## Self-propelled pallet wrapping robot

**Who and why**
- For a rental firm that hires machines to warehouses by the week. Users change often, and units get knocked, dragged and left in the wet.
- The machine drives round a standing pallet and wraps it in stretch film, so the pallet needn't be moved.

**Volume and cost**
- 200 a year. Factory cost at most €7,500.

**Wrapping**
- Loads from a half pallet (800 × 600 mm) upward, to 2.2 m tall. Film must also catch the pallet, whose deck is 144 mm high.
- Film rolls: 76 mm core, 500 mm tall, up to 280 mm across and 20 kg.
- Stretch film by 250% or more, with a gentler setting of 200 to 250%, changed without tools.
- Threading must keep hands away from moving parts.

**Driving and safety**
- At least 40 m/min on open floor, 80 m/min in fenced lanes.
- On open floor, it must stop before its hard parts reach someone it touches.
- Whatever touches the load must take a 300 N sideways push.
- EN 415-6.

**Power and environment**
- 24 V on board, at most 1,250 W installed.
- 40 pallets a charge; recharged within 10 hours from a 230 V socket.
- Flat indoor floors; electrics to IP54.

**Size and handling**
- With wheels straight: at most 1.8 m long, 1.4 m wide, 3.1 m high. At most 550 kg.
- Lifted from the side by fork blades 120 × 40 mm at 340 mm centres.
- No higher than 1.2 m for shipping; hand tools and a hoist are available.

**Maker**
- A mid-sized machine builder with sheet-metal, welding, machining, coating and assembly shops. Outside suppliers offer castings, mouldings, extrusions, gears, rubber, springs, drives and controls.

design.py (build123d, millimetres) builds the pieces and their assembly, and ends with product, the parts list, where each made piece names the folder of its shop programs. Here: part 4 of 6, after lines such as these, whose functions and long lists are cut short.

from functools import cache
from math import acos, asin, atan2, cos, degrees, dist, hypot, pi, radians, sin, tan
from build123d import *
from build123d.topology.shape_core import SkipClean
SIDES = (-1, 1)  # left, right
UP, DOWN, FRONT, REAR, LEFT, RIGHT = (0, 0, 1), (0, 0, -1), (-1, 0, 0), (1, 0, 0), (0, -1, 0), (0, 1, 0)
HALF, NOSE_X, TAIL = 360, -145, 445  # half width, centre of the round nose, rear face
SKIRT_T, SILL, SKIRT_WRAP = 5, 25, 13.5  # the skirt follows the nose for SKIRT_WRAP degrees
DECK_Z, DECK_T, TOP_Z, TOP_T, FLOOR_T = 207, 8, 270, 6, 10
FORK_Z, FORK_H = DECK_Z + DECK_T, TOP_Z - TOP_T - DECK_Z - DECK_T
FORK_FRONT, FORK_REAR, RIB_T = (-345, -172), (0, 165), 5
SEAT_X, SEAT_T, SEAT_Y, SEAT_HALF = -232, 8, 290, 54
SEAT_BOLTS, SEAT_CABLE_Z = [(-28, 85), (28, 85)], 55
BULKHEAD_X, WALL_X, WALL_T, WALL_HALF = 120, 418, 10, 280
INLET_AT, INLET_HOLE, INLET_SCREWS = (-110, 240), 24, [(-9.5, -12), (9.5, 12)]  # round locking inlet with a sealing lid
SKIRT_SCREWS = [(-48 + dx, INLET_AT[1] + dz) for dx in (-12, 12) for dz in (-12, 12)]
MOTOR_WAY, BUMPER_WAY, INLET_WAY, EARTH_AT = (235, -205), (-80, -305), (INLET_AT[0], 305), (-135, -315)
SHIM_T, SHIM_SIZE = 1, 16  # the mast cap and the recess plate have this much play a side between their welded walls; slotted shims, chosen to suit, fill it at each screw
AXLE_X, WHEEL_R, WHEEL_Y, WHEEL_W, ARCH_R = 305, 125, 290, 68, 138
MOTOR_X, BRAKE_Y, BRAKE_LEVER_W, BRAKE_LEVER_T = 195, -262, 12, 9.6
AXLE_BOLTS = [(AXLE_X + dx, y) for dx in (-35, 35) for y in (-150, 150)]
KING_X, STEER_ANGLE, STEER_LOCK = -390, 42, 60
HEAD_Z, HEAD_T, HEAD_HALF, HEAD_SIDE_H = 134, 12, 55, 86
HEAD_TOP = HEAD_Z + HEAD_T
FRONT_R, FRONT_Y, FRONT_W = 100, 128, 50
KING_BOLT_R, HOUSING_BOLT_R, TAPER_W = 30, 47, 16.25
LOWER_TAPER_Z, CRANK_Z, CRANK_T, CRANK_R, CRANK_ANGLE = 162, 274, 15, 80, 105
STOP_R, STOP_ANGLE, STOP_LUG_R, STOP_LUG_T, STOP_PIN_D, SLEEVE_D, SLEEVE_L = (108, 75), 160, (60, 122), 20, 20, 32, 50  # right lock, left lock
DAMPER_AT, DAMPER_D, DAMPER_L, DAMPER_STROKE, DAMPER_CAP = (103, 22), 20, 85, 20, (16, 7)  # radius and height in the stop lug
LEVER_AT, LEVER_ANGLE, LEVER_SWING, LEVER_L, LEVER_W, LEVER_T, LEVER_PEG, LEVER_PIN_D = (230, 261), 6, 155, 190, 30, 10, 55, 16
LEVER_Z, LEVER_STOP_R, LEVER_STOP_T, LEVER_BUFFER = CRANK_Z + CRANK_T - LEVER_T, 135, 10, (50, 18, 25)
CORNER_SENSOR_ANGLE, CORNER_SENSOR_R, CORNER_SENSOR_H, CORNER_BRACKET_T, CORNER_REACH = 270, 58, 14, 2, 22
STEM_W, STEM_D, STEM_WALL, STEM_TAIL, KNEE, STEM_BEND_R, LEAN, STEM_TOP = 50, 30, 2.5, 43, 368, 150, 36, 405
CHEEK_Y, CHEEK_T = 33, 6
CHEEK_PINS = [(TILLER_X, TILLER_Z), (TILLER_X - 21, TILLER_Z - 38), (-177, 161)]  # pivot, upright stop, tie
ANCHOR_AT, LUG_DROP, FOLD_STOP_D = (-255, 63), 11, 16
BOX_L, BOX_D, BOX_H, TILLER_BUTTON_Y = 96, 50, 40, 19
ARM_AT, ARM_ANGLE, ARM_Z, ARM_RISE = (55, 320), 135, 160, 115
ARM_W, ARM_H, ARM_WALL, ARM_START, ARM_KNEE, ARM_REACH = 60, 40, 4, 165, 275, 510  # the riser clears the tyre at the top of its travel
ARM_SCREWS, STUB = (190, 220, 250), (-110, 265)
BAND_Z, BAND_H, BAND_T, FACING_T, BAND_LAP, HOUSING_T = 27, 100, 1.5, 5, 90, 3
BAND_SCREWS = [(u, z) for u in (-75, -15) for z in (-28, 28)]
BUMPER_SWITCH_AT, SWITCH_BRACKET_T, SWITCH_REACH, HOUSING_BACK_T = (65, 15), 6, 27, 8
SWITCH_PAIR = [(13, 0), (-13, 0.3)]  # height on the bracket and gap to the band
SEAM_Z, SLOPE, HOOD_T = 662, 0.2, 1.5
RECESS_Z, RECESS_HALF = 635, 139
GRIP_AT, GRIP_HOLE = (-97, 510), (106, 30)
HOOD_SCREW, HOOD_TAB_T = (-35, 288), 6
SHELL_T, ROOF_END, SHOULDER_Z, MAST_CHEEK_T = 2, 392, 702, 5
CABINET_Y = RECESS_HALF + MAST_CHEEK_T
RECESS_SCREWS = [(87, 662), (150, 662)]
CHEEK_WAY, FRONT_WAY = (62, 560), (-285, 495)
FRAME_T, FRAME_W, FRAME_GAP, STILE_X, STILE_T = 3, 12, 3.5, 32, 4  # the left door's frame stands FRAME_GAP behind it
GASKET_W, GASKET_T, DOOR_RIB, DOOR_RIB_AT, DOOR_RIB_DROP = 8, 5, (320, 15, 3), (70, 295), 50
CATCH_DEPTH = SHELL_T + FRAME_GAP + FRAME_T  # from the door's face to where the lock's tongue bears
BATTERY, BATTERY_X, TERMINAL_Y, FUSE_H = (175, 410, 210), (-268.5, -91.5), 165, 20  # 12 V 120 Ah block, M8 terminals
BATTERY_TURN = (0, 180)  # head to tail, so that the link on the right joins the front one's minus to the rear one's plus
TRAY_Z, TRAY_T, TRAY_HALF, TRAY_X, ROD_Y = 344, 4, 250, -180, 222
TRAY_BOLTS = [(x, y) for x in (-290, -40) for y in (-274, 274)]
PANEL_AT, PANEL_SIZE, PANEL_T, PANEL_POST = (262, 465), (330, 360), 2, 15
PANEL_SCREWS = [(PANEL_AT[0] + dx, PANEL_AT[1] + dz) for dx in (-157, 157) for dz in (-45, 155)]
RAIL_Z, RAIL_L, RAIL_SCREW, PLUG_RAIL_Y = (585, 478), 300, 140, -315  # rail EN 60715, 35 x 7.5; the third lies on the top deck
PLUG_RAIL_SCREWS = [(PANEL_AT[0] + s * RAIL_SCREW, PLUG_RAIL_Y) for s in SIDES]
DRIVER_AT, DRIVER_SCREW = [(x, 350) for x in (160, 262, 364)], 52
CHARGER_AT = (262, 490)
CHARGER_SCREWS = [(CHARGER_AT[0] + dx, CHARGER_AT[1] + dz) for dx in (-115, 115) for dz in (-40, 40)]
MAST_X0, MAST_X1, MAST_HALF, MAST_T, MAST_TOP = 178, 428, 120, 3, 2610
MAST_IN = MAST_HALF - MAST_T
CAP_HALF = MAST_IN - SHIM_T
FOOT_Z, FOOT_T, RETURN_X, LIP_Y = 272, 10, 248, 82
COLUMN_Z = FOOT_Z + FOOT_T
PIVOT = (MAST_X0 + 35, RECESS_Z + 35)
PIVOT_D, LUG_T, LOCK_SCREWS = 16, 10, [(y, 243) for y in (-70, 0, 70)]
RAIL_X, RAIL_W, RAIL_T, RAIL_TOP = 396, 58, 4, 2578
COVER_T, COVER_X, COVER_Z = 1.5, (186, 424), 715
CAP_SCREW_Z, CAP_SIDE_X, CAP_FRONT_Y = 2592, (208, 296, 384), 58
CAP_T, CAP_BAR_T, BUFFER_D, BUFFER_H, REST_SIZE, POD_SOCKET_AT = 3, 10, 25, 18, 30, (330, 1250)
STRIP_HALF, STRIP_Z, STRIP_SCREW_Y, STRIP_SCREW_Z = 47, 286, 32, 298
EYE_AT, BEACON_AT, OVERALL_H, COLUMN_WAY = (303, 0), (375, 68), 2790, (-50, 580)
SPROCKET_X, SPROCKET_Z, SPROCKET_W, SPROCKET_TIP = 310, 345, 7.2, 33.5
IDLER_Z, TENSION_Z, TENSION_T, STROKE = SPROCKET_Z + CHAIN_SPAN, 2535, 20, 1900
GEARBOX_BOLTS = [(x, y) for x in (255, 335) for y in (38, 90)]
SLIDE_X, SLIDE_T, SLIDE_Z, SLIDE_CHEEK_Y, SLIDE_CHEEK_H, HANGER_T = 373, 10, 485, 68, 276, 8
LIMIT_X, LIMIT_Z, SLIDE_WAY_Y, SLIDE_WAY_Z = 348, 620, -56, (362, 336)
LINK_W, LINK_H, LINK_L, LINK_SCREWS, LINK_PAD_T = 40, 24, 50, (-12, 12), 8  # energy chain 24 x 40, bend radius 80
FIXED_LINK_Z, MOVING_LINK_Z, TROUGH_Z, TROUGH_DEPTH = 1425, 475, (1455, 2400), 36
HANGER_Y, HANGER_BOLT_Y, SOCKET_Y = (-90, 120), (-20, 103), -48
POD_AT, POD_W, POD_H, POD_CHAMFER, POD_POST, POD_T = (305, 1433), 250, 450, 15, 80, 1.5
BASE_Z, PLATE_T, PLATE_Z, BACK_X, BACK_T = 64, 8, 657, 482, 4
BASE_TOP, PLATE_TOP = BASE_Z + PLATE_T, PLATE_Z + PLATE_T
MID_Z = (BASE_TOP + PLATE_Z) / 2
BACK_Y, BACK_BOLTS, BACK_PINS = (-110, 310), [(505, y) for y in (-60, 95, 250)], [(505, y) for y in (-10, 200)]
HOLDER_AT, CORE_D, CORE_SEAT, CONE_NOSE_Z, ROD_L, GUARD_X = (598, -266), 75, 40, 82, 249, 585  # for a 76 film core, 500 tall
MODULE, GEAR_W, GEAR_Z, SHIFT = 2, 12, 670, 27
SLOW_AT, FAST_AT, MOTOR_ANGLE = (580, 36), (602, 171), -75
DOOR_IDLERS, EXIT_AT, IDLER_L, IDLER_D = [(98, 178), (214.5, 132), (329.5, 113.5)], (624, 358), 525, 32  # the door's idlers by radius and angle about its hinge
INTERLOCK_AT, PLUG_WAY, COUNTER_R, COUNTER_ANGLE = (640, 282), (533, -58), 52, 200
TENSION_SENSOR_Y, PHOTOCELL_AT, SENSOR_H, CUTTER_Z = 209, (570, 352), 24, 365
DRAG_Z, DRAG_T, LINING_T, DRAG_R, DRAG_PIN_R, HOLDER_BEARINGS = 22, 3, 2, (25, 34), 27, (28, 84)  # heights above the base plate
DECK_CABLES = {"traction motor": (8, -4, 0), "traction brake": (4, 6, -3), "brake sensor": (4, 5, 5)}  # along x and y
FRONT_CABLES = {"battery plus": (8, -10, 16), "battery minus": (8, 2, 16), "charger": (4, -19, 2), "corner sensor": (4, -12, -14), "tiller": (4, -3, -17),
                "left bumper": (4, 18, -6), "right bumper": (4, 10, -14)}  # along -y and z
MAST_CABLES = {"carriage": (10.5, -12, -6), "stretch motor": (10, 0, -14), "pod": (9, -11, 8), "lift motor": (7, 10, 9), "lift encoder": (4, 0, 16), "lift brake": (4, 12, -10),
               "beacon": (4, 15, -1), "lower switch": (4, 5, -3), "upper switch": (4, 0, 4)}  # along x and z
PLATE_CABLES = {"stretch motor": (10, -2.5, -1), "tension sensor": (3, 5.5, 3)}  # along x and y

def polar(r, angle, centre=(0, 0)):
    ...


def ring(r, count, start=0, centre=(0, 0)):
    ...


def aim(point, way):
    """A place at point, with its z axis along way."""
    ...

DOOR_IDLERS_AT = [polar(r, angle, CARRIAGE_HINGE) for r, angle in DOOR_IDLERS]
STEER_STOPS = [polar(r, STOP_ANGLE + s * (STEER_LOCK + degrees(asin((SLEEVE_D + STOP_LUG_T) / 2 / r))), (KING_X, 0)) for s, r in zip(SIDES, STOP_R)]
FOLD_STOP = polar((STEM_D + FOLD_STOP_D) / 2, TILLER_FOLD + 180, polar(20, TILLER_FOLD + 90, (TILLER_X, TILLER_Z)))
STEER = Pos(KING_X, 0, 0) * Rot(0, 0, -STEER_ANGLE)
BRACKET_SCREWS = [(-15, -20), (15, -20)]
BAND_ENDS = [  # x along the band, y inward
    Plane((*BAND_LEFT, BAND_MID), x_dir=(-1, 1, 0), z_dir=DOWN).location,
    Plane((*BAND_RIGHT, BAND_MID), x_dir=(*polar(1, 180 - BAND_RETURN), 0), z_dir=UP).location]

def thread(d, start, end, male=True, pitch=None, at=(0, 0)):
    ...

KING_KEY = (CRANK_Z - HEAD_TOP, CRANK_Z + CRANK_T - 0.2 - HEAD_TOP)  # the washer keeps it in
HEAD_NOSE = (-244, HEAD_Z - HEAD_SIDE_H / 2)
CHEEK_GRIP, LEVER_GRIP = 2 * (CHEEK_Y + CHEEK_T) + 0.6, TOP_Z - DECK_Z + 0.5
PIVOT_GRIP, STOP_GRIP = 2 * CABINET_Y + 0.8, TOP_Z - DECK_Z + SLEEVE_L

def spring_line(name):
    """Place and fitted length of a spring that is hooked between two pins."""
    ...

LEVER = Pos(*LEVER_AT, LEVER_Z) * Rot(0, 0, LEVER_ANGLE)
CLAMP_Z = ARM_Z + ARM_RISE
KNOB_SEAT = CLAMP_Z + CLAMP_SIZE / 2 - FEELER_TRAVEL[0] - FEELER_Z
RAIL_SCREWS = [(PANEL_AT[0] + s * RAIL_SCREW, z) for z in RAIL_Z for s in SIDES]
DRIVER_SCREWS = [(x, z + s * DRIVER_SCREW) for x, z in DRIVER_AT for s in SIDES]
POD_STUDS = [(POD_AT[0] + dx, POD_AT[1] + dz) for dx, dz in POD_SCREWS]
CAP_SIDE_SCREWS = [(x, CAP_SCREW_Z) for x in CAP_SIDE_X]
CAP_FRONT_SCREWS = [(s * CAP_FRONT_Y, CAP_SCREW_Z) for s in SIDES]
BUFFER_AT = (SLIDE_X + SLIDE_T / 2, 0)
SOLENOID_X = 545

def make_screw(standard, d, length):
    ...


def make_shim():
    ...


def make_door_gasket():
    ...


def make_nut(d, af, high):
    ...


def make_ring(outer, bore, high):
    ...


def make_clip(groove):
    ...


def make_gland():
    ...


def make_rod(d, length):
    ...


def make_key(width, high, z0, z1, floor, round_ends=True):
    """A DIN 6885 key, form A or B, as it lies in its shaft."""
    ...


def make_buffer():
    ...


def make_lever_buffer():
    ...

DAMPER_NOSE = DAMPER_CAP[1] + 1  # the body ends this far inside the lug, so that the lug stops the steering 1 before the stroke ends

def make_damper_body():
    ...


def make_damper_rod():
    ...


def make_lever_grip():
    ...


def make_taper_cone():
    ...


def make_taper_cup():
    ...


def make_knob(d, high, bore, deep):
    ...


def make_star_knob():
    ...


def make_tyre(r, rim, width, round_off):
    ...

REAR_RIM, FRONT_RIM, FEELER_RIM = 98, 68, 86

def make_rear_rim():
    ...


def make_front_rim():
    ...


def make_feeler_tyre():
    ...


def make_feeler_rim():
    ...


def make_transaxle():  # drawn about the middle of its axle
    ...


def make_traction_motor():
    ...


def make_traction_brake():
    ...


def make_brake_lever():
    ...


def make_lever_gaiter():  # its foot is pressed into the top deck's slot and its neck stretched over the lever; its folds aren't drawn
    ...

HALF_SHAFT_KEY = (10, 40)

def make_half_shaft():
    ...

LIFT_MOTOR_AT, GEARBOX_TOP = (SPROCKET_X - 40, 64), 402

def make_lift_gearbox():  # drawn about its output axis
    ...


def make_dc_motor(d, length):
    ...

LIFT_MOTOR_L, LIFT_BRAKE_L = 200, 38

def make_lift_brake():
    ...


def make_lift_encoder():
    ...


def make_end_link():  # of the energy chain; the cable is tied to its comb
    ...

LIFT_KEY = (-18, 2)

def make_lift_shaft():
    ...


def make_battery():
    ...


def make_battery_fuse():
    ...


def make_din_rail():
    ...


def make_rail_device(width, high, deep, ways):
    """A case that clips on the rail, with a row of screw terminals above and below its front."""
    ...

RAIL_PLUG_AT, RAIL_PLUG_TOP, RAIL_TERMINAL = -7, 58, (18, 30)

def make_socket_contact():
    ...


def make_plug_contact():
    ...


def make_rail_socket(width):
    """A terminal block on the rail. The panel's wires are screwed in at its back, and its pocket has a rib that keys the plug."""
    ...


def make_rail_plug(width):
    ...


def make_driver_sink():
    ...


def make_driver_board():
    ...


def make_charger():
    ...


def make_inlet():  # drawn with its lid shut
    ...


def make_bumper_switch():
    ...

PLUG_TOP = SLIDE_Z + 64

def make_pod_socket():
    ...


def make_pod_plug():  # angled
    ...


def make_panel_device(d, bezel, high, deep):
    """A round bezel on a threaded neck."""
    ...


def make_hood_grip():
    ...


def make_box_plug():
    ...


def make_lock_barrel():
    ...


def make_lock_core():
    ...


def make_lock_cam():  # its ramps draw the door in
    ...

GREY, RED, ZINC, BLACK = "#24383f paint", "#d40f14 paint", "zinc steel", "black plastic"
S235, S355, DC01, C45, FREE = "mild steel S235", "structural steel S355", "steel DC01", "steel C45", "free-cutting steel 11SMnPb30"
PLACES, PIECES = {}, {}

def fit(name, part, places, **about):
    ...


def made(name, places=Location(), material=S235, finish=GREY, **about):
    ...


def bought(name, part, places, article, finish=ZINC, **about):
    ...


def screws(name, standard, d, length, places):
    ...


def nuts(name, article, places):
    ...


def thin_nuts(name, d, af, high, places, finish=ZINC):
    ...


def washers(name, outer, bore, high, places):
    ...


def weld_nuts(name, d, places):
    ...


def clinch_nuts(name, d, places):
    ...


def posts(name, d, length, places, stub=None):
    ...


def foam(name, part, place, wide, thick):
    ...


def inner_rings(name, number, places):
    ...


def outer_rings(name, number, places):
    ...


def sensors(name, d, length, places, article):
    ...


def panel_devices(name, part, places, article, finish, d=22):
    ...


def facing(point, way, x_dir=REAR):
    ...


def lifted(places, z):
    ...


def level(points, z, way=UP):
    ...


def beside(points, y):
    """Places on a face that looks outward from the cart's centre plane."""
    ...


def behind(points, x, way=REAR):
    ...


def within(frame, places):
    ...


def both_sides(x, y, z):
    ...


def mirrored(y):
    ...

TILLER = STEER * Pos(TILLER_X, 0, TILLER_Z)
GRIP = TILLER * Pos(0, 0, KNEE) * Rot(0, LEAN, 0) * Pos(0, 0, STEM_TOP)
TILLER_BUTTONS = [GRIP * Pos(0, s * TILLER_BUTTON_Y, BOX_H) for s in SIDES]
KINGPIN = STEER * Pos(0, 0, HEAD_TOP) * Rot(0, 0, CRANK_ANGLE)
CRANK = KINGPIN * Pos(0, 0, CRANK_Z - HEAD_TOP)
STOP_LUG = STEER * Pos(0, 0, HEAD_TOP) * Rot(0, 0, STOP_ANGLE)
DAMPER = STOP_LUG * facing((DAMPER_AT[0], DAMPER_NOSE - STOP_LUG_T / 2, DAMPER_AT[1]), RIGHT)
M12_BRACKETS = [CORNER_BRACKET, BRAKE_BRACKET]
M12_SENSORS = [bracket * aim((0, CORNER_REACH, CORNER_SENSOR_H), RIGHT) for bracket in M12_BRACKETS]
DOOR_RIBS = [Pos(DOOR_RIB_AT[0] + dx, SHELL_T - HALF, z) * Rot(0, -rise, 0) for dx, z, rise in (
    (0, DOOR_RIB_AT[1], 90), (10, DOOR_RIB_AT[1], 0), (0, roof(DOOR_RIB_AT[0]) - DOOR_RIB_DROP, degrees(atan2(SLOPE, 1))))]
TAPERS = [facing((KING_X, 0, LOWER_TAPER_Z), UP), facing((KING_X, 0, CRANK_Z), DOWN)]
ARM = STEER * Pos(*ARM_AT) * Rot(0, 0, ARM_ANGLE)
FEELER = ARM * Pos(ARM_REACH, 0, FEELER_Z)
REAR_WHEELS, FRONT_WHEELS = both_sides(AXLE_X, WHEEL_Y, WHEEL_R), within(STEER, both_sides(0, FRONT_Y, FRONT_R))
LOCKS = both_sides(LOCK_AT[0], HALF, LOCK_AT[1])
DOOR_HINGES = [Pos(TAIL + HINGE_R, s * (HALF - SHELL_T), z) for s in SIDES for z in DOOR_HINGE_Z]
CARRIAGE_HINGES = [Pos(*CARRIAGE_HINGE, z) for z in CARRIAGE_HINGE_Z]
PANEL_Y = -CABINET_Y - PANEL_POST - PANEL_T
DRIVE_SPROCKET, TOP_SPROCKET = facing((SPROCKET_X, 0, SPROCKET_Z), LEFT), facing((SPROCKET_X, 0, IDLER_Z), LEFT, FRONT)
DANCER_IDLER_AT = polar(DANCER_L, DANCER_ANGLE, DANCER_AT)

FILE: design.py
IDLERS_AT = DOOR_IDLERS_AT + [EXIT_AT, DANCER_IDLER_AT]
IDLER_ENDS = [facing((*at, MID_Z + s * IDLER_L / 2), (0, 0, s)) for at in IDLERS_AT for s in SIDES]
HOLDER = Pos(*HOLDER_AT, BASE_TOP)
HOLDER_RINGS = [HOLDER * facing((0, 0, HOLDER_BEARINGS[0] + 12), DOWN), HOLDER * Pos(0, 0, HOLDER_BEARINGS[1])]
SOLENOID = Pos(SOLENOID_X, BACK_Y[1] + 3, CUTTER_Z)
SOCKET = facing((BACK_X, SOCKET_Y, SLIDE_Z), REAR, RIGHT)
POD_SOCKET = beside([POD_SOCKET_AT], -MAST_HALF)[0]
POD_FOOT, POD_FLOOR_Y = facing((POD_AT[0], -MAST_HALF - COVER_T, POD_AT[1]), RIGHT), -MAST_HALF - COVER_T - POD_T
BEACON = Pos(*BEACON_AT, MAST_TOP)
END_LINKS = [facing((MAST_X0 + MAST_T + LINK_PAD_T, SLIDE_WAY_Y, FIXED_LINK_Z), REAR, RIGHT), facing((SLIDE_X, SLIDE_WAY_Y, MOVING_LINK_Z), FRONT, LEFT)]
LIFT_MOTOR = Pos(*LIFT_MOTOR_AT, GEARBOX_TOP)
LEVER_STOPS = [LEVER * Rot(0, 0, turn) * Pos(LEVER_STOP_R, s * ((LEVER_W + LEVER_STOP_T) / 2 + gap), TOP_Z - LEVER_Z) for turn, s, gap in ((0, -1, 0), (LEVER_SWING, 1, LEVER_BUFFER[2]))]
LEVER_BUFFER_SEAT = LEVER_STOPS[1] * facing((0, -LEVER_STOP_T / 2, (LEVER_Z + LEVER_T - TOP_Z + 1) / 2), LEFT)
BUMPER_SWITCHES = [end * facing((BUMPER_SWITCH_AT[0], BAND_T + SWITCH_REACH + gap, z), LEFT) for end in BAND_ENDS for z, gap in SWITCH_PAIR]
POLE_TOP, FUSED_POLE = TRAY_Z + BATTERY[2] + 14, (BATTERY_X[1], TERMINAL_Y)
CAP_REAR_SCREWS = [(s * STRIP_SCREW_Y, CAP_SCREW_Z) for s in SIDES]
SHIMS = [facing((x, y, z), LEFT) for half, points in ((RECESS_HALF, RECESS_SCREWS), (MAST_IN, CAP_SIDE_SCREWS)) for y in (SHIM_T - half, half) for x, z in points]
CAP_NUTS = [facing((x, s * (CAP_HALF - CAP_T), z), (0, -s, 0)) for s in SIDES for x, z in CAP_SIDE_SCREWS]
CAP_NUTS += behind(CAP_FRONT_SCREWS, MAST_X0 + MAST_T + CAP_T) + behind(CAP_REAR_SCREWS, MAST_X1 - COVER_T - CAP_T, FRONT)

TRANSAXLE = "transaxle motor 24 V 500 W 3000 rpm, differential 26:1, spring brake 6 N m with hand release, IP54"
LIFT_DRIVE = "worm gear motor 24 V 340 W 2200 rpm, self-locking, 80:1, with spring brake 2 N m and encoder, IP54"
STRETCH_DRIVE = "gear motor 24 V 280 W 3000 rpm, 8:1, IP54"
REAR_WHEEL, FRONT_WHEEL, FEELER_WHEEL = "rubber drive wheel 250 x 68, keyed bore 20", "rubber wheel 200 x 50 on ball bearings, bore 20", "pneumatic wheel 13 x 4.00-6, 2 bar, on ball bearings, bore 20"
TAPER, DRIVER, LAMP, LOCK = "taper roller bearing 30205", "reversing DC motor driver 24 V 40 A, 60 A peak", "signal tower 24 V 3 W, red lamp and sounder, IP65", "cam lock 19 x 16, IP65"
PLUNGER, CUTTER, CONNECTOR, SCREEN = "spring ball plunger M5 x 10, heavy spring 22 N", "push solenoid 24 V 20 W, stroke 12", "heavy-duty connector, 16 pins 16 A, IP65", "touch panel 7 inch 24 V 8 W, front IP65"
POD_CONNECTOR, TRIP_SWITCH = "round connector M23, 19 pins 8 A, keyed", "plunger safety switch M12 24 V 3 A, two contacts, positive opening, overtravel 14"
ABSORBER, KEY_SWITCH = "hydraulic shock absorber M20 x 1.5, stroke 20, 80 J a stroke", "key selector switch 22, positions 0, I and II, 24 V 3 A, IP65"
START_STOP, E_STOP = "lit start and stop button 22, 24 V 3 A, IP65", "emergency stop switch 22, 24 V 6 A, two contacts, normally closed, IP65"
SWITCHGEAR = {  # rail, places along it, (width, height, depth, terminals), article
    "PLC": (0, [158], (90, 100, 75, 10), "PLC 24 V 12 W, 14 inputs with a counter, 12 outputs"),
    "Input module": (0, [226], (45, 100, 75, 5), "PLC digital input module 24 V"),
    "Analogue module": (0, [271.5], (45, 100, 75, 5), "PLC analogue module 24 V, 0 to 10 V"),
    "Safety relay": (0, [317], (45, 100, 85, 8), "configurable safety relay 24 V, 12 inputs, 8 safe outputs, monitored reset, feedback loop"),
    "Relay": (0, [343.5, 350, 356.5], (6.2, 80, 85, 2), "slim relay 24 V 6 A on its socket"),
    "Power relay": (0, [367.5], (14, 80, 85, 2), "relay 24 V 10 A on its socket"),
    "Control fuse": (0, [384, 402.5], (18, 82, 64, 1), "fuse holder 10 x 38 with fuse 6 A"),
    "Main breaker": (1, [140], (54, 82, 72, 2), "DC circuit breaker 80 A, two poles"),
    "Contactor": (1, [196, 252], (55, 80, 85, 4), "DC contactor 100 A, coil 24 V, with mirror contact and a normally open auxiliary contact"),
    "Traction breaker": (1, [290], (18, 82, 72, 1), "DC circuit breaker 32 A"),
    "Motor breaker": (1, [309, 328], (18, 82, 72, 1), "DC circuit breaker 25 A"),
    "Return block": (1, [352], (28, 74, 50, 3), "distribution block 125 A"),
    "Terminal strip": (1, [389], (44, 68, 48, 8), "two-tier terminal strip for 24 V and 0 V, 8 ways 24 A")}
RAIL_PLUGS = {  # width, article, and each field cable's place along the third rail
    "Signal": (16, "pluggable rail terminal, 6 poles 12 A, coded", {name: 121 + 17 * k for k, name in enumerate(
        ("tiller", "corner sensor", "left bumper", "right bumper", "charger", "beacon", "lift switches", "lift brake", "traction brake"))} | {"carriage": 329, "carriage stops": 399}),
    "Power": (17, "pluggable rail terminal, 2 poles 41 A, coded", {"traction motor": 275, "lift motor": 293, "stretch motor": 311}),
    "Multiway": (52, "pluggable rail terminal, 20 poles 16 A, coded", {"pod": 364})}
PLUG_X = {name: x for _, _, along in RAIL_PLUGS.values() for name, x in along.items()}


def switchgear(name, finish="light grey plastic"):
    rail, along, sizes, article = SWITCHGEAR[name]
    return bought(name, make_rail_device(*sizes), beside([(x, RAIL_Z[rail]) for x in along], PANEL_Y), article, finish, material="PC V0", grams=5 * sizes[0])


def rail_plugs(name):
    kind, what = name.split()
    width, article, along = RAIL_PLUGS[kind]
    places = [Pos(x, PLUG_RAIL_Y, TOP_Z) for x in along.values()]
    if what in ("bar", "pin"):
        return bought(name, make_socket_contact() if what == "bar" else make_plug_contact(), places, article, "brass", material="brass")
    part, finish = (make_rail_plug(width), "green plastic") if what == "plug" else (make_rail_socket(width), "light grey plastic")
    return bought(name, part, places, article, finish, material="PA6 V0", grams=1.5 * width)


def springs(name):
    return made(name, spring_line(name)[0], "spring steel", "blackened steel")


def copies(*names):
    """Names of copies: "Pin" is all pins, "Pin-2" one, and ("Pin", 1, 3) the first to the third."""
    out = []
    for name in names:
        if name in PLACES:
            name = (name, 1, len(PLACES[name]))
        out += [name] if isinstance(name, str) else [f"{name[0]}-{k}" for k in range(name[1], name[2] + 1)]
    return out


def nth(k, *names):
    return [f"{name}-{k}" for name in names]


def place_of(copy):
    name, k = copy.rsplit("-", 1)
    return PLACES[name][int(k) - 1]


def xyz(vector):
    return [round(v, 5) for v in Vector(vector)]


def point(place, *at):
    return xyz((place * Pos(*(at or (0, 0, 0)))).position)


def turned(place, way=UP):
    return xyz((place * Pos(*way)).position - place.position)


def joined(how, first, *others):
    """Joins first to each of the others; several copies are shared out in their order."""
    out = []
    for other in others:
        a, b = copies(first), copies(other)
        count = max(len(a), len(b))
        out += [[a[k * len(a) // count], b[k * len(b) // count], how] for k in range(count)]
    return out


def joint(name, kind, on, place, way=UP, travel=None, **more):
    """A joint that moves the body of the same name, about or along a direction of place."""
    return {"name": name, "type": kind, "on": on, "moves": name, "at": point(place), "axis": turned(place, way), **({"range": list(travel)} if travel else {}), **more}


def stops(name, *ends):
    return [{"joint": name, "at": at, "between": [a, b]} for at, a, b in ends]


def hooked(name, a, b):
    place, length = spring_line(name)
    return {"copy": name + "-1", "from": [a, point(place)], "to": [b, point(place, 0, 0, length)]}


def put(travel, *names, way=None, own=UP):
    """A step for each piece in turn. It comes from way, or else along a direction of its own."""
    steps = []
    for name in names:
        ways = {}
        for copy in copies(name):
            ways.setdefault(tuple(way or turned(place_of(copy), own)), []).append(copy)
        steps += [{"put": group, "from": list(towards), "travel": travel} for towards, group in ways.items()]
    return steps


def unit(travel, *names, way=None, own=UP):
    """Steps for bought units: the copies with the same number go in together."""
    return [{"put": list(parts), "from": list(way or turned(place_of(parts[0]), own)), "travel": travel} for parts in zip(*[copies(name) for name in names])]


def start(*names):
    return [{"put": copies(*names)}]


def led(names, *moves):
    return [{"put": copies(*names), "path": [list(move) for move in moves]}]


def group(name, steps, *moves):
    """What is built on the bench, and its way from its place outward."""
    return [{"group": name, "steps": steps}, {"put": ["@" + name], "path": [list(move) for move in moves]}]


def cable(d, *route, finish="black rubber"):
    """A cable through corner points, which are rounded, by a fourth number if there is one; a body's name holds for the points after it."""
    corners, through = [], []
    for item in route:
        if isinstance(item, str):
            body = item
        else:
            corners.append((body, Vector(*item[:3]), item[3] if len(item) > 3 else 3.3 * d))
    for k, (body, here, radius) in enumerate(corners):
        back, on = here - corners[max(k - 1, 0)][1], corners[min(k + 1, len(corners) - 1)][1] - here
        if k in (0, len(corners) - 1):
            through.append([body, xyz(here), xyz((back + on).normalized())])
            continue
        leg = radius * tan(radians(back.get_angle(on)) / 2)
        ends = [(here - back.normalized() * leg, back), (here + on.normalized() * leg, on)]
        through += [[body, xyz(at), xyz(way.normalized())] for at, way in ends[leg < 0.5:]]
    return {"d": d, "finish": finish, "through": through}


def terminal(copy, way, row, d):
    """A wire's first two points: in a screw terminal (row 1 above, -1 below), and out in front of it."""
    width, high, deep, ways = SWITCHGEAR[copy.rsplit("-", 1)[0]][2]
    x, y = (way + 0.5) * width / ways - width / 2, row * (high / 2 - 8)
    return [point(place_of(copy), x, y, z) for z in (deep - 18, WIRING_DEPTH + 2 * d)]


def driver_terminal(k, way, d):
    return [point(place_of(f"Driver board-{k}"), 11 * way - 33, 37, z) for z in (40, WIRING_DEPTH + 2 * d)]


def link(d, a, b, finish):
    """A wire across the front of the switchgear plate."""
    return cable(d, "chassis", *a, *b[::-1], finish=finish)


def to_socket(d, a, name, finish):
    """A wire from the switchgear plate down to the back of a field cable's socket."""
    (x, _, z), (y, top) = a[0], RAIL_TERMINAL
    return cable(d, "chassis", a[0], (x, PLUG_RAIL_Y + y, z), (PLUG_X[name], PLUG_RAIL_Y + y, TOP_Z + top + 5 * d), (PLUG_X[name], PLUG_RAIL_Y + y, TOP_Z + top), finish=finish)


def from_rail(d, name, x, y=PLUG_RAIL_Y + RAIL_PLUG_AT):
    """A field cable's first points: out of its plug, and level to x, y."""
    z = TOP_Z + RAIL_PLUG_TOP
    return ["chassis", *[(PLUG_X[name], PLUG_RAIL_Y + RAIL_PLUG_AT, z + up) for up in (0, 4 * d)], (x, y, z + 4 * d)]


def to_mast(name, end, plug=None):
    """A cable's diameter and first points: from its plug through the left cheek, down a loop that lets the mast fold, and into the column to x = end."""
    (x, z), (y, z1), (d, du, dv) = CHEEK_WAY, COLUMN_WAY, MAST_CABLES[name]
    way = from_rail(d, plug or name, x + du)
    return [d, *way, (x + du, way[-1][1], z + dv), (x + du, -85 + du, z + dv), (x + du, -85 + du, LOOP_Z + dv),
            "mast", (x + 85, y + du, LOOP_Z + dv), (x + 85 - 3 * d, y + du, z1 + dv), (end, y + du, z1 + dv)]


def in_front(name, x):
    """A point at x, in line with a cable's hole in the cabinet's front."""
    _, du, dv = FRONT_CABLES[name]
    return x, FRONT_WAY[0] - du, FRONT_WAY[1] + dv


def to_hood(name, end):
    """A cable's diameter and first points: from its plug through the cabinet's front to x = end."""
    d, inside = FRONT_CABLES[name][0], in_front(name, 25)
    return [d, *from_rail(d, name, *inside[:2]), inside, in_front(name, end)]


def through_deck(name, z, plug=None):
    """A cable's diameter and first points: from its plug down through both decks to z."""
    d, du, dv = DECK_CABLES[name]
    x, y = MOTOR_WAY[0] + du, MOTOR_WAY[1] + dv
    return [d, *from_rail(d, plug or name, x, y - 27), (x, y - 27, TOP_Z + 44), (x, y, TOP_Z + 16), (x, y, z)]


def from_plug(du, dv, z=PLUG_TOP + 25):
    """Out of the carriage's plug, up to z."""
    x, y, _ = point(SOCKET, dv, 0, 45 + du)
    return ["slide", (x, y, PLUG_TOP), (x, y, z)]


def through_top(name, z):
    """A cable's diameter and first points: from the carriage's plug up through the top plate to z."""
    d, du, dv = PLATE_CABLES[name]
    x, y = PLUG_WAY[0] + du, PLUG_WAY[1] + dv
    return [d, *from_plug(du, dv), (x, y, PLATE_Z - 35), (x, y, z, 3 * d)]


WIRING_DEPTH, LOOP_Z = 98, 440


if __name__ == "__main__":
    assembly = Compound(children=[
        *made("Deck", Pos(0, 0, DECK_Z)),  # Deck
        *made("Top deck", Pos(0, 0, TOP_Z)),  # Top deck
        *made("Floor", Pos(0, 0, SILL)),  # Floor
        *made("Fork rib", [Pos(x, 0, FORK_Z) for x in (FORK_FRONT[1], FORK_REAR[0] - RIB_T, FORK_REAR[1])]),  # Fork rib
        *made("Front rib", Pos(FORK_FRONT[0] - RIB_T, 0, FORK_Z)),  # Front rib
        *made("Bulkhead", Pos(BULKHEAD_X - RIB_T, 0, SILL + FLOOR_T)),  # Bulkhead
        *made("Rear wall", Pos(WALL_X, 0, 0)),  # Rear wall
        *made("Nose band", Pos(0, 0, DECK_Z)),  # Nose band
        *made("Left skirt"),  # Left skirt
        *made("Right skirt"),  # Right skirt
        *made("Bumper seat", [Pos(SEAT_X, s * SEAT_Y, 0) for s in SIDES]),  # Bumper seat
        *made("Hood tab", [Pos(*polar(HALF - HOOD_T - HOOD_TAB_T - gap, a, (x, 0)), TOP_Z) * Rot(0, 0, a + 90) for x, a, gap in ((HOOD_SCREW[0], -90, 0), (HOOD_SCREW[0], 90, 0), (NOSE_X, 180, 0.35))]),  # Hood tab
        *made("Mast cheek", mirrored(CABINET_Y - MAST_CHEEK_T / 2)),  # Mast cheek
        *made("Mast rest", Pos(1 + REST_SIZE / 2, 0, RECESS_Z - 3 - REST_SIZE / 2)),  # Mast rest
        *made("Lever bracket", LEVER_STOPS),  # Lever bracket
        *weld_nuts("Axle nut", 10, level(AXLE_BOLTS, FORK_Z)),  # Axle nut
        *made("Door stile", Pos(0, HALF - CATCH_DEPTH + STILE_T / 2, 0)),  # Door stile
        *made("Door frame", Pos(0, CATCH_DEPTH - FRAME_T / 2 - HALF, 0)),  # Door frame
        *foam("Door gasket", make_door_gasket(), Pos(0, SHELL_T + FRAME_GAP - HALF, 0), GASKET_W, GASKET_T),  # Door gasket
        *made("Cabinet front"),  # Cabinet front
        *made("Cabinet shell", mirrored((HALF - SHELL_T + RECESS_HALF) / 2)),  # Cabinet shell
        *made("Hinge pin", DOOR_HINGES + CARRIAGE_HINGES, S355),  # Hinge pin
        *made("Hinge socket", DOOR_HINGES + CARRIAGE_HINGES),  # Hinge socket
        *made("Cabinet door", mirrored(HALF - SHELL_T / 2)),  # Cabinet door
        *made("Door rib", DOOR_RIBS),  # Door rib
        *bought("Lock barrel", make_lock_barrel(), LOCKS, LOCK, BLACK, grams=20, threads=[thread(19, -15.8, 0, pitch=1)]),  # Lock barrel
        *bought("Lock core", make_lock_core(), LOCKS, LOCK, "chrome", grams=15, threads=[thread(5, -18.8, -9, False)]),  # Lock core
        *thin_nuts("Lock nut", 19, 22, 4, [place * Pos(0, 0, -SHELL_T) * Rot(180, 0, 0) for place in LOCKS]),  # Lock nut
        *bought("Lock cam", make_lock_cam(), LOCKS, "lock tongue 40, cranked"),  # Lock cam
        *screws("Cam screw", "ISO4762", 5, 8, [place * Pos(0, 0, -19) * Rot(180, 0, 0) for place in LOCKS]),  # Cam screw
        *made("Recess plate"),  # Recess plate
        *screws("Recess screw", "ISO7380", 5, 10, [facing((x, s * (RECESS_HALF - SHIM_T - 3), z), (0, -s, 0)) for s in SIDES for x, z in RECESS_SCREWS]),  # Recess screw
        *bought("Shim", make_shim(), SHIMS, "slotted shim 16 x 16 x 1 for M5, from a set of 0.5 to 2", "stainless steel", material="stainless steel 304"),  # Shim
        *made("Hood wall", material=DC01, finish=RED),  # Hood wall
        *made("Hood top", material=DC01, finish=RED),  # Hood top
        *made("Recess cheek", mirrored(RECESS_HALF - 1), DC01, RED),  # Recess cheek
        *bought("Hood grip", make_hood_grip(), [facing((GRIP_AT[0], s * HALF, GRIP_AT[1]), (0, s, 0), (-s, 0, 0)) for s in SIDES], "snap-in recessed pull 118 x 38", BLACK, material="ABS"),  # Hood grip
        *screws("Hood screw", "ISO7380", 6, 8, both_sides(HOOD_SCREW[0], HALF, HOOD_SCREW[1]) + behind([(0, HOOD_SCREW[1])], NOSE_X - HALF, FRONT)),  # Hood screw
        *bought("Transaxle", make_transaxle(), Pos(AXLE_X, 0, WHEEL_R), TRANSAXLE, "aluminium", grams=7500),  # Transaxle
        *bought("Traction motor", make_traction_motor(), aim((MOTOR_X, -45, WHEEL_R), LEFT), TRANSAXLE, "black paint", grams=5500),  # Traction motor
        *bought("Traction brake", make_traction_brake(), aim((MOTOR_X, -230, WHEEL_R), LEFT), TRANSAXLE, grams=900),  # Traction brake
        *bought("Brake lever", make_brake_lever(), Pos(MOTOR_X, BRAKE_Y, WHEEL_R), TRANSAXLE, RED, grams=250),  # Brake lever
        *bought("Lever gaiter", make_lever_gaiter(), Pos(0, 0, TOP_Z), "push-in lever gaiter for a slot 78 x 18", "black rubber", material="rubber EPDM"),  # Lever gaiter
        *bought("Half shaft", make_half_shaft(), REAR_WHEELS, TRANSAXLE, "steel", grams=1000, threads=[thread(12, 64, 44.5)]),  # Half shaft
        *screws("Axle bolt", "ISO4762", 10, 30, level(AXLE_BOLTS, DECK_Z - 12, DOWN)),  # Axle bolt
        *bought("Wheel key", make_key(6, 6, *HALF_SHAFT_KEY, 6.5), REAR_WHEELS, "key DIN 6885 A 6 x 6 x 30", "steel"),  # Wheel key
        *bought("Rear rim", make_rear_rim(), REAR_WHEELS, REAR_WHEEL, "#8d9894 paint", material="aluminium A380", grams=1500),  # Rear rim
        *bought("Rear tyre", make_tyre(WHEEL_R, REAR_RIM, WHEEL_W, 12), REAR_WHEELS, REAR_WHEEL, "black rubber", material="rubber", grams=1500),  # Rear tyre
        *washers("Wheel washer", 32, 13, 3, lifted(REAR_WHEELS, 45)),  # Wheel washer
        *nuts("Wheel nut", "ISO7040 M12", lifted(REAR_WHEELS, 48)),  # Wheel nut
        *made("Kingpin housing", Pos(KING_X, 0, DECK_Z), S355, ZINC),  # Kingpin housing
        *screws("Housing bolt", "ISO4762", 8, 20, level(ring(HOUSING_BOLT_R, 4, 45, (KING_X, 0)), DECK_Z - 12, DOWN)),  # Housing bolt
        *bought("Taper cup", make_taper_cup(), TAPERS, TAPER, "steel", grams=50),  # Taper cup
        *bought("Taper cone", make_taper_cone(), TAPERS, TAPER, "steel", grams=100),  # Taper cone
        *made("Head plate", STEER * Pos(0, 0, HEAD_Z)),  # Head plate
        *made("Head side", within(STEER, mirrored(HEAD_HALF - 3))),  # Head side
        *made("Head nose", STEER * Pos(HEAD_NOSE[0], 0, HEAD_NOSE[1])),  # Head nose
        *made("Front axle", STEER * aim((0, 0, FRONT_R), RIGHT), S355),  # Front axle
        *made("Anchor pin", STEER * aim((ANCHOR_AT[0], 0, ANCHOR_AT[1]), RIGHT)),  # Anchor pin
        *made("Tiller cheek", within(STEER, mirrored(CHEEK_Y + CHEEK_T / 2))),  # Tiller cheek
        *made("Fold stop", STEER * aim((FOLD_STOP[0], 0, FOLD_STOP[1]), RIGHT), S355),  # Fold stop
        *made("Stop lug", STOP_LUG, S355),  # Stop lug
        *bought("Damper body", make_damper_body(), DAMPER, ABSORBER, "blackened steel", grams=170, threads=[thread(DAMPER_D, 0, DAMPER_L)]),  # Damper body
        *bought("Damper rod", make_damper_rod(), DAMPER, ABSORBER, "steel", grams=20),  # Damper rod
        *bought("Damper nut", make_nut(DAMPER_D, 24, 6), DAMPER * Pos(0, 0, STOP_LUG_T - DAMPER_NOSE), "lock nut M20 x 1.5, 6 thick", threads=[thread(DAMPER_D, 0, 6, False)]),  # Damper nut
        *made("Feeler stub", ARM * Pos(0, 0, HEAD_TOP + 15)),  # Feeler stub
        *made("Kingpin", KINGPIN, C45, ZINC),  # Kingpin
        *screws("Kingpin bolt", "ISO4762", 8, 25, within(STEER, level(ring(KING_BOLT_R, 4, 45), HEAD_Z, DOWN))),  # Kingpin bolt
        *bought("Crank key", make_key(8, 7, *KING_KEY, 8.5, False), KINGPIN, "key DIN 6885 B 8 x 7, cut to length", "steel"),  # Crank key
        *made("Crank", CRANK, S355, ZINC),  # Crank
        *fit("Kingpin washer", make_ring(37, 21, 3), CRANK * Pos(0, 0, CRANK_T), bought="ISO7089 M20"),  # Kingpin washer
        *nuts("Kingpin nut", "ISO4035 M20x1.5", [CRANK * Pos(0, 0, CRANK_T + z) for z in (3, 13)]),  # Kingpin nut
        *made("Steering peg", [CRANK * Pos(CRANK_R, 0, CRANK_T), LEVER * Pos(LEVER_PEG, 0, LEVER_T)], S355, ZINC),  # Steering peg
        *springs("Steering spring"),  # Steering spring
        *made("Spring lever", LEVER, S355, ZINC),  # Spring lever
        *made("Lever pin", Pos(*LEVER_AT, TOP_Z), S355, ZINC),  # Lever pin
        *fit("Lever clip", make_clip(12), level([LEVER_AT], TOP_Z - LEVER_GRIP, DOWN), bought="DIN6799 12"),  # Lever clip
        *bought("Lever grip", make_lever_grip(), LEVER * Pos(LEVER_L, 0, LEVER_T), "fixed handle 25 x 70, stud M8", BLACK, material="bakelite", threads=[thread(8, -9, 0)]),  # Lever grip
        *bought("Lever buffer", make_lever_buffer(), LEVER_BUFFER_SEAT, "rubber stop buffer 50 x 18 x 25, stud M6", "black rubber", material="rubber", threads=[thread(6, -18, 0)]),  # Lever buffer
        *nuts("Buffer nut", "ISO4032 M6", LEVER_BUFFER_SEAT * facing((0, 0, -LEVER_STOP_T), DOWN)),  # Buffer nut
        *made("Stop pin", level(STEER_STOPS, TOP_Z), C45, ZINC),  # Stop pin
        *bought("Stop sleeve", make_ring(SLEEVE_D, STOP_PIN_D, SLEEVE_L), level(STEER_STOPS, DECK_Z, DOWN), "polyurethane buffer sleeve 20 x 32 x 50, 95 Shore A", "black rubber", material="TPU"),  # Stop sleeve
        *fit("Stop clip", make_clip(12), [facing((*at, TOP_Z - STOP_GRIP), DOWN, (*polar(1, -STEER_ANGLE), 0)) for at in STEER_STOPS], bought="DIN6799 12"),  # Stop clip
        *bought("Buffer", make_buffer(), level([BUFFER_AT], COLUMN_Z) + level([BUFFER_AT], MAST_TOP - CAP_T - CAP_BAR_T, DOWN), "rubber buffer 25 x 18, stud M6", "black rubber", material="rubber", threads=[thread(6, -8, 0)]),  # Buffer
        *made("Corner bracket", M12_BRACKETS, finish=ZINC),  # Corner bracket
        *screws("Corner screw", "ISO7380", 5, 8, [place for bracket in M12_BRACKETS for place in within(bracket, level(BRACKET_SCREWS, CORNER_BRACKET_T))]),  # Corner screw
        *sensors("Corner sensor", 12, 50, M12_SENSORS[0], "inductive analogue sensor M12 24 V, range 6, IP67"),  # Corner sensor
        *sensors("Brake sensor", 12, 40, M12_SENSORS[1], "inductive safety sensor M12 24 V, range 4, two safe outputs, IP67"),  # Brake sensor
        *thin_nuts("Corner nut", 12, 17, 4, [bracket * facing((0, y, CORNER_SENSOR_H), way) for bracket in M12_BRACKETS for y, way in ((0, LEFT), (CORNER_BRACKET_T, RIGHT))]),  # Corner nut
        *bought("Front rim", make_front_rim(), FRONT_WHEELS, FRONT_WHEEL, "#6f7c7a paint", material="aluminium A380", grams=1000),  # Front rim
        *bought("Front tyre", make_tyre(FRONT_R, FRONT_RIM, FRONT_W, 12), FRONT_WHEELS, FRONT_WHEEL, "black rubber", material="rubber", grams=1000),  # Front tyre
        *washers("Axle washer", 30, 8.4, 2, lifted(FRONT_WHEELS, FRONT_W - 0.5) + [FEELER * facing((0, 0, -34.5), DOWN)]),  # Axle washer
        *screws("Axle screw", "ISO7380", 8, 16, lifted(FRONT_WHEELS, FRONT_W + 1.5) + [FEELER * facing((0, 0, -36.5), DOWN)]),  # Axle screw
        *made("Tiller stem", TILLER, finish="#15191f paint"),  # Tiller stem
        *made("Tiller boss", within(TILLER, both_sides(0, STEM_W / 2, 0)), finish="#15191f paint"),  # Tiller boss
        *made("Tiller lug", TILLER * Pos(0, 0, -STEM_TAIL), finish="#15191f paint"),  # Tiller lug

        *made("Tiller loop", [GRIP, GRIP * Rot(0, 0, 180)], finish="#15191f paint"),  # Tiller loop
        *made("Button box", GRIP * Pos(0, 0, BOX_H / 2), "stainless steel 304", "stainless steel"),  # Button box
        *panel_devices("Tiller button", make_panel_device(22, 29, 9, 28), TILLER_BUTTONS, "short metal push button 22, 28 deep with leads, 24 V 3 A, IP67", "green plastic"),  # Tiller button
        *thin_nuts("Tiller nut", 22, 26, 5, [place * facing((0, 0, -2), DOWN) for place in TILLER_BUTTONS], BLACK),  # Tiller nut
        *bought("Box plug", make_box_plug(), within(GRIP, both_sides(0, BOX_L / 2, BOX_H / 2)), "tube plug 50 x 40", "light grey plastic", material="LDPE"),  # Box plug
        *made("Cheek pin", within(STEER, beside(CHEEK_PINS, -CHEEK_Y - CHEEK_T)), C45, ZINC),  # Cheek pin
        *fit("Cheek clip", make_clip(8), within(STEER, beside(CHEEK_PINS, CHEEK_GRIP - CHEEK_Y - CHEEK_T)), bought="DIN6799 8"),  # Cheek clip
        *springs("Tiller spring"),  # Tiller spring
        *made("Feeler socket", ARM * Pos(ARM_START, 0, ARM_Z)),  # Feeler socket
        *made("Feeler riser", ARM * Pos(ARM_KNEE, 0, ARM_Z) * Rot(0, -45, 0)),  # Feeler riser
        *made("Feeler reach", ARM * Pos(ARM_KNEE + ARM_RISE, 0, CLAMP_Z)),  # Feeler reach
        *made("Spindle clamp", ARM * Pos(ARM_REACH, 0, CLAMP_Z)),  # Spindle clamp
        *screws("Feeler screw", "ISO4762", 8, 25, within(ARM, level([(x, 0) for x in ARM_SCREWS], ARM_Z + ARM_H / 2))),  # Feeler screw
        *made("Feeler spindle", FEELER, C45, ZINC),  # Feeler spindle
        *bought("Feeler rim", make_feeler_rim(), FEELER, FEELER_WHEEL, "#8d9894 paint", grams=1500),  # Feeler rim
        *bought("Feeler tyre", make_feeler_tyre(), FEELER, FEELER_WHEEL, "black rubber", material="rubber", grams=1700),  # Feeler tyre
        *bought("Spindle knob", make_knob(60, 32, 10, 21), FEELER * Pos(0, 0, KNOB_SEAT), "mushroom knob 60, M10", BLACK, material="bakelite", threads=[thread(10, 0, 21, False)]),  # Spindle knob
        *bought("Clamp knob", make_star_knob(), ARM * facing((ARM_REACH + 12.45, 0, CLAMP_Z), REAR, UP), "star knob screw M10 x 30", BLACK, grams=60, threads=[thread(10, 0, 30)]),  # Clamp knob
        *made("Left housing wall", Pos(0, 0, SILL)),  # Left housing wall
        *made("Left housing lid", Pos(0, 0, BAND_Z + BAND_H)),  # Left housing lid
        *made("Right housing wall", Pos(0, 0, SILL)),  # Right housing wall
        *made("Right housing lid", Pos(0, 0, BAND_Z + BAND_H)),  # Right housing lid
        *made("Housing back", [Pos(SEAT_X, s * SEAT_Y, 0) for s in SIDES]),  # Housing back
        *screws("Bumper bolt", "ISO4762", 8, 16, behind([(s * SEAT_Y + y, z) for s in SIDES for y, z in SEAT_BOLTS], SEAT_X + SEAT_T)),  # Bumper bolt
        *made("Bumper band", Pos(0, 0, BAND_Z), "spring steel", "blackened steel"),  # Bumper band
        *made("Bumper facing", Pos(0, 0, BAND_Z), "rubber EPDM", "#141c26 rubber"),  # Bumper facing
        *made("Switch bracket", BAND_ENDS),  # Switch bracket
        *screws("Band screw", "ISO7380", 6, 12, [place for end in BAND_ENDS for place in within(end, beside(BAND_SCREWS, -HOUSING_T))]),  # Band screw
        *bought("Bumper switch", make_bumper_switch(), BUMPER_SWITCHES, "plunger safety switch 24 V 5 A, two changeover contacts, positive opening, overtravel 5.5", BLACK, grams=60, threads=[thread(12, 20, 0, pitch=1)]),  # Bumper switch
        *thin_nuts("Switch nut", 12, 14, 3, [end * facing((BUMPER_SWITCH_AT[0], BUMPER_SWITCH_AT[1] + y, z), way) for end in BAND_ENDS for z, _ in SWITCH_PAIR for y, way in ((SWITCH_BRACKET_T, RIGHT), (0, LEFT))]),  # Switch nut
        *made("Battery tray", Pos(0, 0, TRAY_Z)),  # Battery tray
        *screws("Tray bolt", "ISO4762", 6, 10, level(TRAY_BOLTS, TOP_Z + TRAY_T)),  # Tray bolt
        *bought("Battery", make_battery(), [Pos(x, 0, TRAY_Z) * Rot(0, 0, turn) for x, turn in zip(BATTERY_X, BATTERY_TURN)], "sealed lead-acid battery 12 V 120 Ah", "#3b3f44 plastic", grams=35000, threads=[thread(8, BATTERY[2] + 14, BATTERY[2] + 2, False, at=(0, s * TERMINAL_Y)) for s in SIDES]),  # Battery
        *screws("Terminal bolt", "ISO4762", 8, 10, level([(x, s * TERMINAL_Y) for x in BATTERY_X for s in SIDES if (x, s * TERMINAL_Y) != FUSED_POLE], POLE_TOP)),  # Terminal bolt
        *bought("Battery fuse", make_battery_fuse(), Pos(*FUSED_POLE, POLE_TOP), "terminal fuse 100 A 58 V, for M8", "orange plastic", grams=30),  # Battery fuse
        *bought("Fuse bolt", make_screw("ISO4762", 8, 30), Pos(*FUSED_POLE, POLE_TOP + FUSE_H), "insulated screw M8 x 30 for a terminal fuse", threads=[thread(8, -30, 0)]),  # Fuse bolt
        *made("Battery clamp", Pos(TRAY_X, 0, TRAY_Z + BATTERY[2])),  # Battery clamp
        *fit("Battery rod", make_rod(8, 240), level([(TRAY_X, s * ROD_Y) for s in SIDES], TRAY_Z + 226), bought="ROD M8x240"),  # Battery rod
        *nuts("Rod nut", "ISO4032 M8", [facing((TRAY_X, s * ROD_Y, TRAY_Z + z), way) for z, way in ((0, UP), (-TRAY_T, DOWN), (BATTERY[2] + 3, UP)) for s in SIDES]),  # Rod nut
        *posts("Panel post", 5, PANEL_POST, beside(PANEL_SCREWS, -CABINET_Y)),  # Panel post
        *made("Switchgear plate", Pos(0, PANEL_Y + PANEL_T, 0), "galvanised steel DX51D", ZINC),  # Switchgear plate
        *screws("Panel screw", "ISO7380", 5, 8, beside(PANEL_SCREWS, PANEL_Y)),  # Panel screw
        *clinch_nuts("Plate nut", 4, [facing((x, PANEL_Y + PANEL_T, z), RIGHT) for x, z in RAIL_SCREWS + DRIVER_SCREWS]),  # Plate nut
        *bought("Mounting rail", make_din_rail(), beside([(PANEL_AT[0], z) for z in RAIL_Z], PANEL_Y) + [Pos(PANEL_AT[0], PLUG_RAIL_Y, TOP_Z)], "top-hat rail 35 x 7.5 x 300"),  # Mounting rail
        *screws("Rail screw", "ISO7380", 4, 6, beside(RAIL_SCREWS, PANEL_Y - 1) + level(PLUG_RAIL_SCREWS, TOP_Z + 1)),  # Rail screw
        *switchgear("PLC", "#59656e plastic"),  # PLC
        *switchgear("Input module", "#59656e plastic"),  # Input module
        *switchgear("Analogue module", "#59656e plastic"),  # Analogue module
        *switchgear("Safety relay", "#f5d20a plastic"),  # Safety relay
        *switchgear("Relay", "orange plastic"),  # Relay
        *switchgear("Power relay", "orange plastic"),  # Power relay
        *switchgear("Control fuse", "white plastic"),  # Control fuse
        *switchgear("Main breaker", "white plastic"),  # Main breaker
        *switchgear("Traction breaker", "white plastic"),  # Traction breaker
        *switchgear("Motor breaker", "white plastic"),  # Motor breaker
        *switchgear("Contactor"),  # Contactor
        *switchgear("Return block", "blue plastic"),  # Return block
        *switchgear("Terminal strip"),  # Terminal strip
        *rail_plugs("Signal socket"),  # Signal socket
        *rail_plugs("Signal bar"),  # Signal bar
        *rail_plugs("Signal plug"),  # Signal plug
        *rail_plugs("Signal pin"),  # Signal pin
        *rail_plugs("Power socket"),  # Power socket
        *rail_plugs("Power bar"),  # Power bar
        *rail_plugs("Power plug"),  # Power plug
        *rail_plugs("Power pin"),  # Power pin
        *rail_plugs("Multiway socket"),  # Multiway socket
        *rail_plugs("Multiway bar"),  # Multiway bar
        *rail_plugs("Multiway plug"),  # Multiway plug
        *rail_plugs("Multiway pin"),  # Multiway pin
        *bought("Driver heat sink", make_driver_sink(), beside(DRIVER_AT, PANEL_Y), DRIVER, "aluminium", grams=350),  # Driver heat sink
        *bought("Driver board", make_driver_board(), beside(DRIVER_AT, PANEL_Y), DRIVER, "green plastic", grams=150),  # Driver board
        *screws("Driver screw", "ISO7380", 4, 10, beside(DRIVER_SCREWS, PANEL_Y - 4)),  # Driver screw
        *bought("Charger", make_charger(), beside([CHARGER_AT], CABINET_Y), "sealed battery charger 230 V 450 W, output 24 V 15 A, with fuse, IP65", "aluminium", grams=1800),  # Charger
        *screws("Charger screw", "ISO4762", 5, 8, beside(CHARGER_SCREWS, CABINET_Y + 2) + beside(CHARGER_SCREWS, -CABINET_Y)),  # Charger screw
        *bought("Mains inlet", make_inlet(), beside([INLET_AT], -HALF), "locking mains inlet 230 V 16 A, with gasket and sealing lid, IP54 plugged in or shut, and its lead", BLACK, material="PA6-GF30 V0"),  # Mains inlet
        *screws("Inlet screw", "ISO4762", 3, 8, beside([(INLET_AT[0] + dx, INLET_AT[1] + dz) for dx, dz in INLET_SCREWS], -HALF - 3)),  # Inlet screw
        *screws("Skirt screw", "ISO7380", 4, 6, beside(SKIRT_SCREWS, -HALF)),  # Skirt screw
        *bought("Cable gland", make_gland(), Pos(*INLET_WAY, TOP_Z), "cable gland M20 x 1.5 for 6 to 12", "grey plastic", material="PA6", threads=[thread(20, -8, 0)]),  # Cable gland
        *bought("Earth lug", make_ring(12, 6.4, 1), Pos(*EARTH_AT, TOP_Z), "toothed ring terminal M6", material="brass"),  # Earth lug
        *screws("Earth screw", "ISO4762", 6, 8, Pos(*EARTH_AT, TOP_Z + 1)),  # Earth screw
        *made("Mast foot", Pos(0, 0, FOOT_Z)),  # Mast foot
        *made("Column"),  # Column
        *made("Column side"),  # Column side
        *made("Left rail", Pos(RAIL_X, -MAST_IN, COLUMN_Z)),  # Left rail
        *made("Right rail", Pos(RAIL_X, MAST_IN, COLUMN_Z) * Rot(0, 0, 180)),  # Right rail
        *clinch_nuts("Pod nut", 6, [facing((x, -MAST_IN, z), RIGHT) for x, z in POD_STUDS[:3]]),  # Pod nut
        *made("Link pad", Pos(MAST_X0 + MAST_T, SLIDE_WAY_Y, FIXED_LINK_Z)),  # Link pad
        *made("Chain trough", Pos(MAST_X0 + MAST_T, SLIDE_WAY_Y, TROUGH_Z[0])),  # Chain trough
        *bought("End link", make_end_link(), END_LINKS, "end link with strain relief for energy chain 24 x 40, radius 80", BLACK, material="PA6-GF30"),  # End link
        *screws("Link screw", "ISO7380", 5, 10, [place * Pos(0, y, 3) for place in END_LINKS for y in LINK_SCREWS]),  # Link screw
        *bought("Pod socket", make_pod_socket(), POD_SOCKET, POD_CONNECTOR, "nickel", grams=50, threads=[thread(20, -11, 0), thread(23, 18, 4, pitch=1)]),  # Pod socket
        *bought("Socket nut", make_nut(20, 24, 4), POD_SOCKET * facing((0, 0, -MAST_T), DOWN), "lock nut M20 x 1.5", "nickel", material="brass", threads=[thread(20, 0, 4, False)]),  # Socket nut
        *bought("Pod plug", make_pod_plug(), POD_SOCKET, POD_CONNECTOR, "nickel", grams=110, threads=[thread(23, 8, 18, False, 1)]),  # Pod plug
        *made("Tension bar", Pos(SPROCKET_X, 0, TENSION_Z)),  # Tension bar
        *made("Foot lug", Pos(MAST_X1, 0, 0)),  # Foot lug
        *made("Pivot boss", both_sides(PIVOT[0], MAST_HALF, PIVOT[1]), S355),  # Pivot boss
        *made("Mast pin", facing((PIVOT[0], 0, PIVOT[1]), LEFT), C45, ZINC),  # Mast pin
        *fit("Mast clip", make_clip(12), both_sides(PIVOT[0], PIVOT_GRIP / 2, PIVOT[1]), bought="DIN6799 12"),  # Mast clip
        *screws("Mast screw", "ISO4762", 10, 20, behind(LOCK_SCREWS, MAST_X1 + LUG_T)),  # Mast screw
        *bought("Lift gearbox", make_lift_gearbox(), Pos(SPROCKET_X, 0, SPROCKET_Z), LIFT_DRIVE, "aluminium", grams=2400, threads=[thread(8, COLUMN_Z - SPROCKET_Z, COLUMN_Z - SPROCKET_Z + 14, False, at=(x - SPROCKET_X, y)) for x, y in GEARBOX_BOLTS]),  # Lift gearbox
        *bought("Lift motor", make_dc_motor(90, LIFT_MOTOR_L), LIFT_MOTOR, LIFT_DRIVE, "black paint", grams=4200),  # Lift motor
        *bought("Lift brake", make_lift_brake(), LIFT_MOTOR * Pos(0, 0, LIFT_MOTOR_L), LIFT_DRIVE, grams=700),  # Lift brake
        *bought("Lift encoder", make_lift_encoder(), LIFT_MOTOR * Pos(0, 0, LIFT_MOTOR_L + LIFT_BRAKE_L), LIFT_DRIVE, BLACK, grams=100),  # Lift encoder
        *bought("Lift shaft", make_lift_shaft(), DRIVE_SPROCKET, LIFT_DRIVE, "steel", grams=400, threads=[thread(8, 3.2, -12, False)]),  # Lift shaft
        *screws("Gearbox bolt", "ISO10642", 8, 20, level(GEARBOX_BOLTS, FOOT_Z, DOWN)),  # Gearbox bolt
        *bought("Sprocket key", make_key(6, 6, *LIFT_KEY, 5.5), DRIVE_SPROCKET, "key DIN 6885 A 6 x 6 x 20", "steel"),  # Sprocket key
        *made("Drive sprocket", DRIVE_SPROCKET, C45, "blackened steel"),  # Drive sprocket
        *washers("Shaft washer", 28, 8.4, 2, [DRIVE_SPROCKET * Pos(0, 0, SPROCKET_W / 2), Pos(*SLOW_AT, GEAR_Z + GEAR_W)]),  # Shaft washer
        *screws("Shaft screw", "ISO7380", 8, 16, [DRIVE_SPROCKET * Pos(0, 0, SPROCKET_W / 2 + 2), Pos(*SLOW_AT, GEAR_Z + GEAR_W + 2)]),  # Shaft screw
        *made("Top sprocket", TOP_SPROCKET, C45, "blackened steel"),  # Top sprocket
        *outer_rings("Sprocket outer ring", 6200, TOP_SPROCKET * Pos(0, 0, -4.5)),  # Sprocket outer ring
        *inner_rings("Sprocket inner ring", 6200, TOP_SPROCKET * Pos(0, 0, -4.5)),  # Sprocket inner ring
        *made("Sprocket spacer", both_sides(SPROCKET_X, 4.5, IDLER_Z), FREE, ZINC),  # Sprocket spacer
        *made("Tension fork", Pos(SPROCKET_X, 0, IDLER_Z), S355, ZINC),  # Tension fork
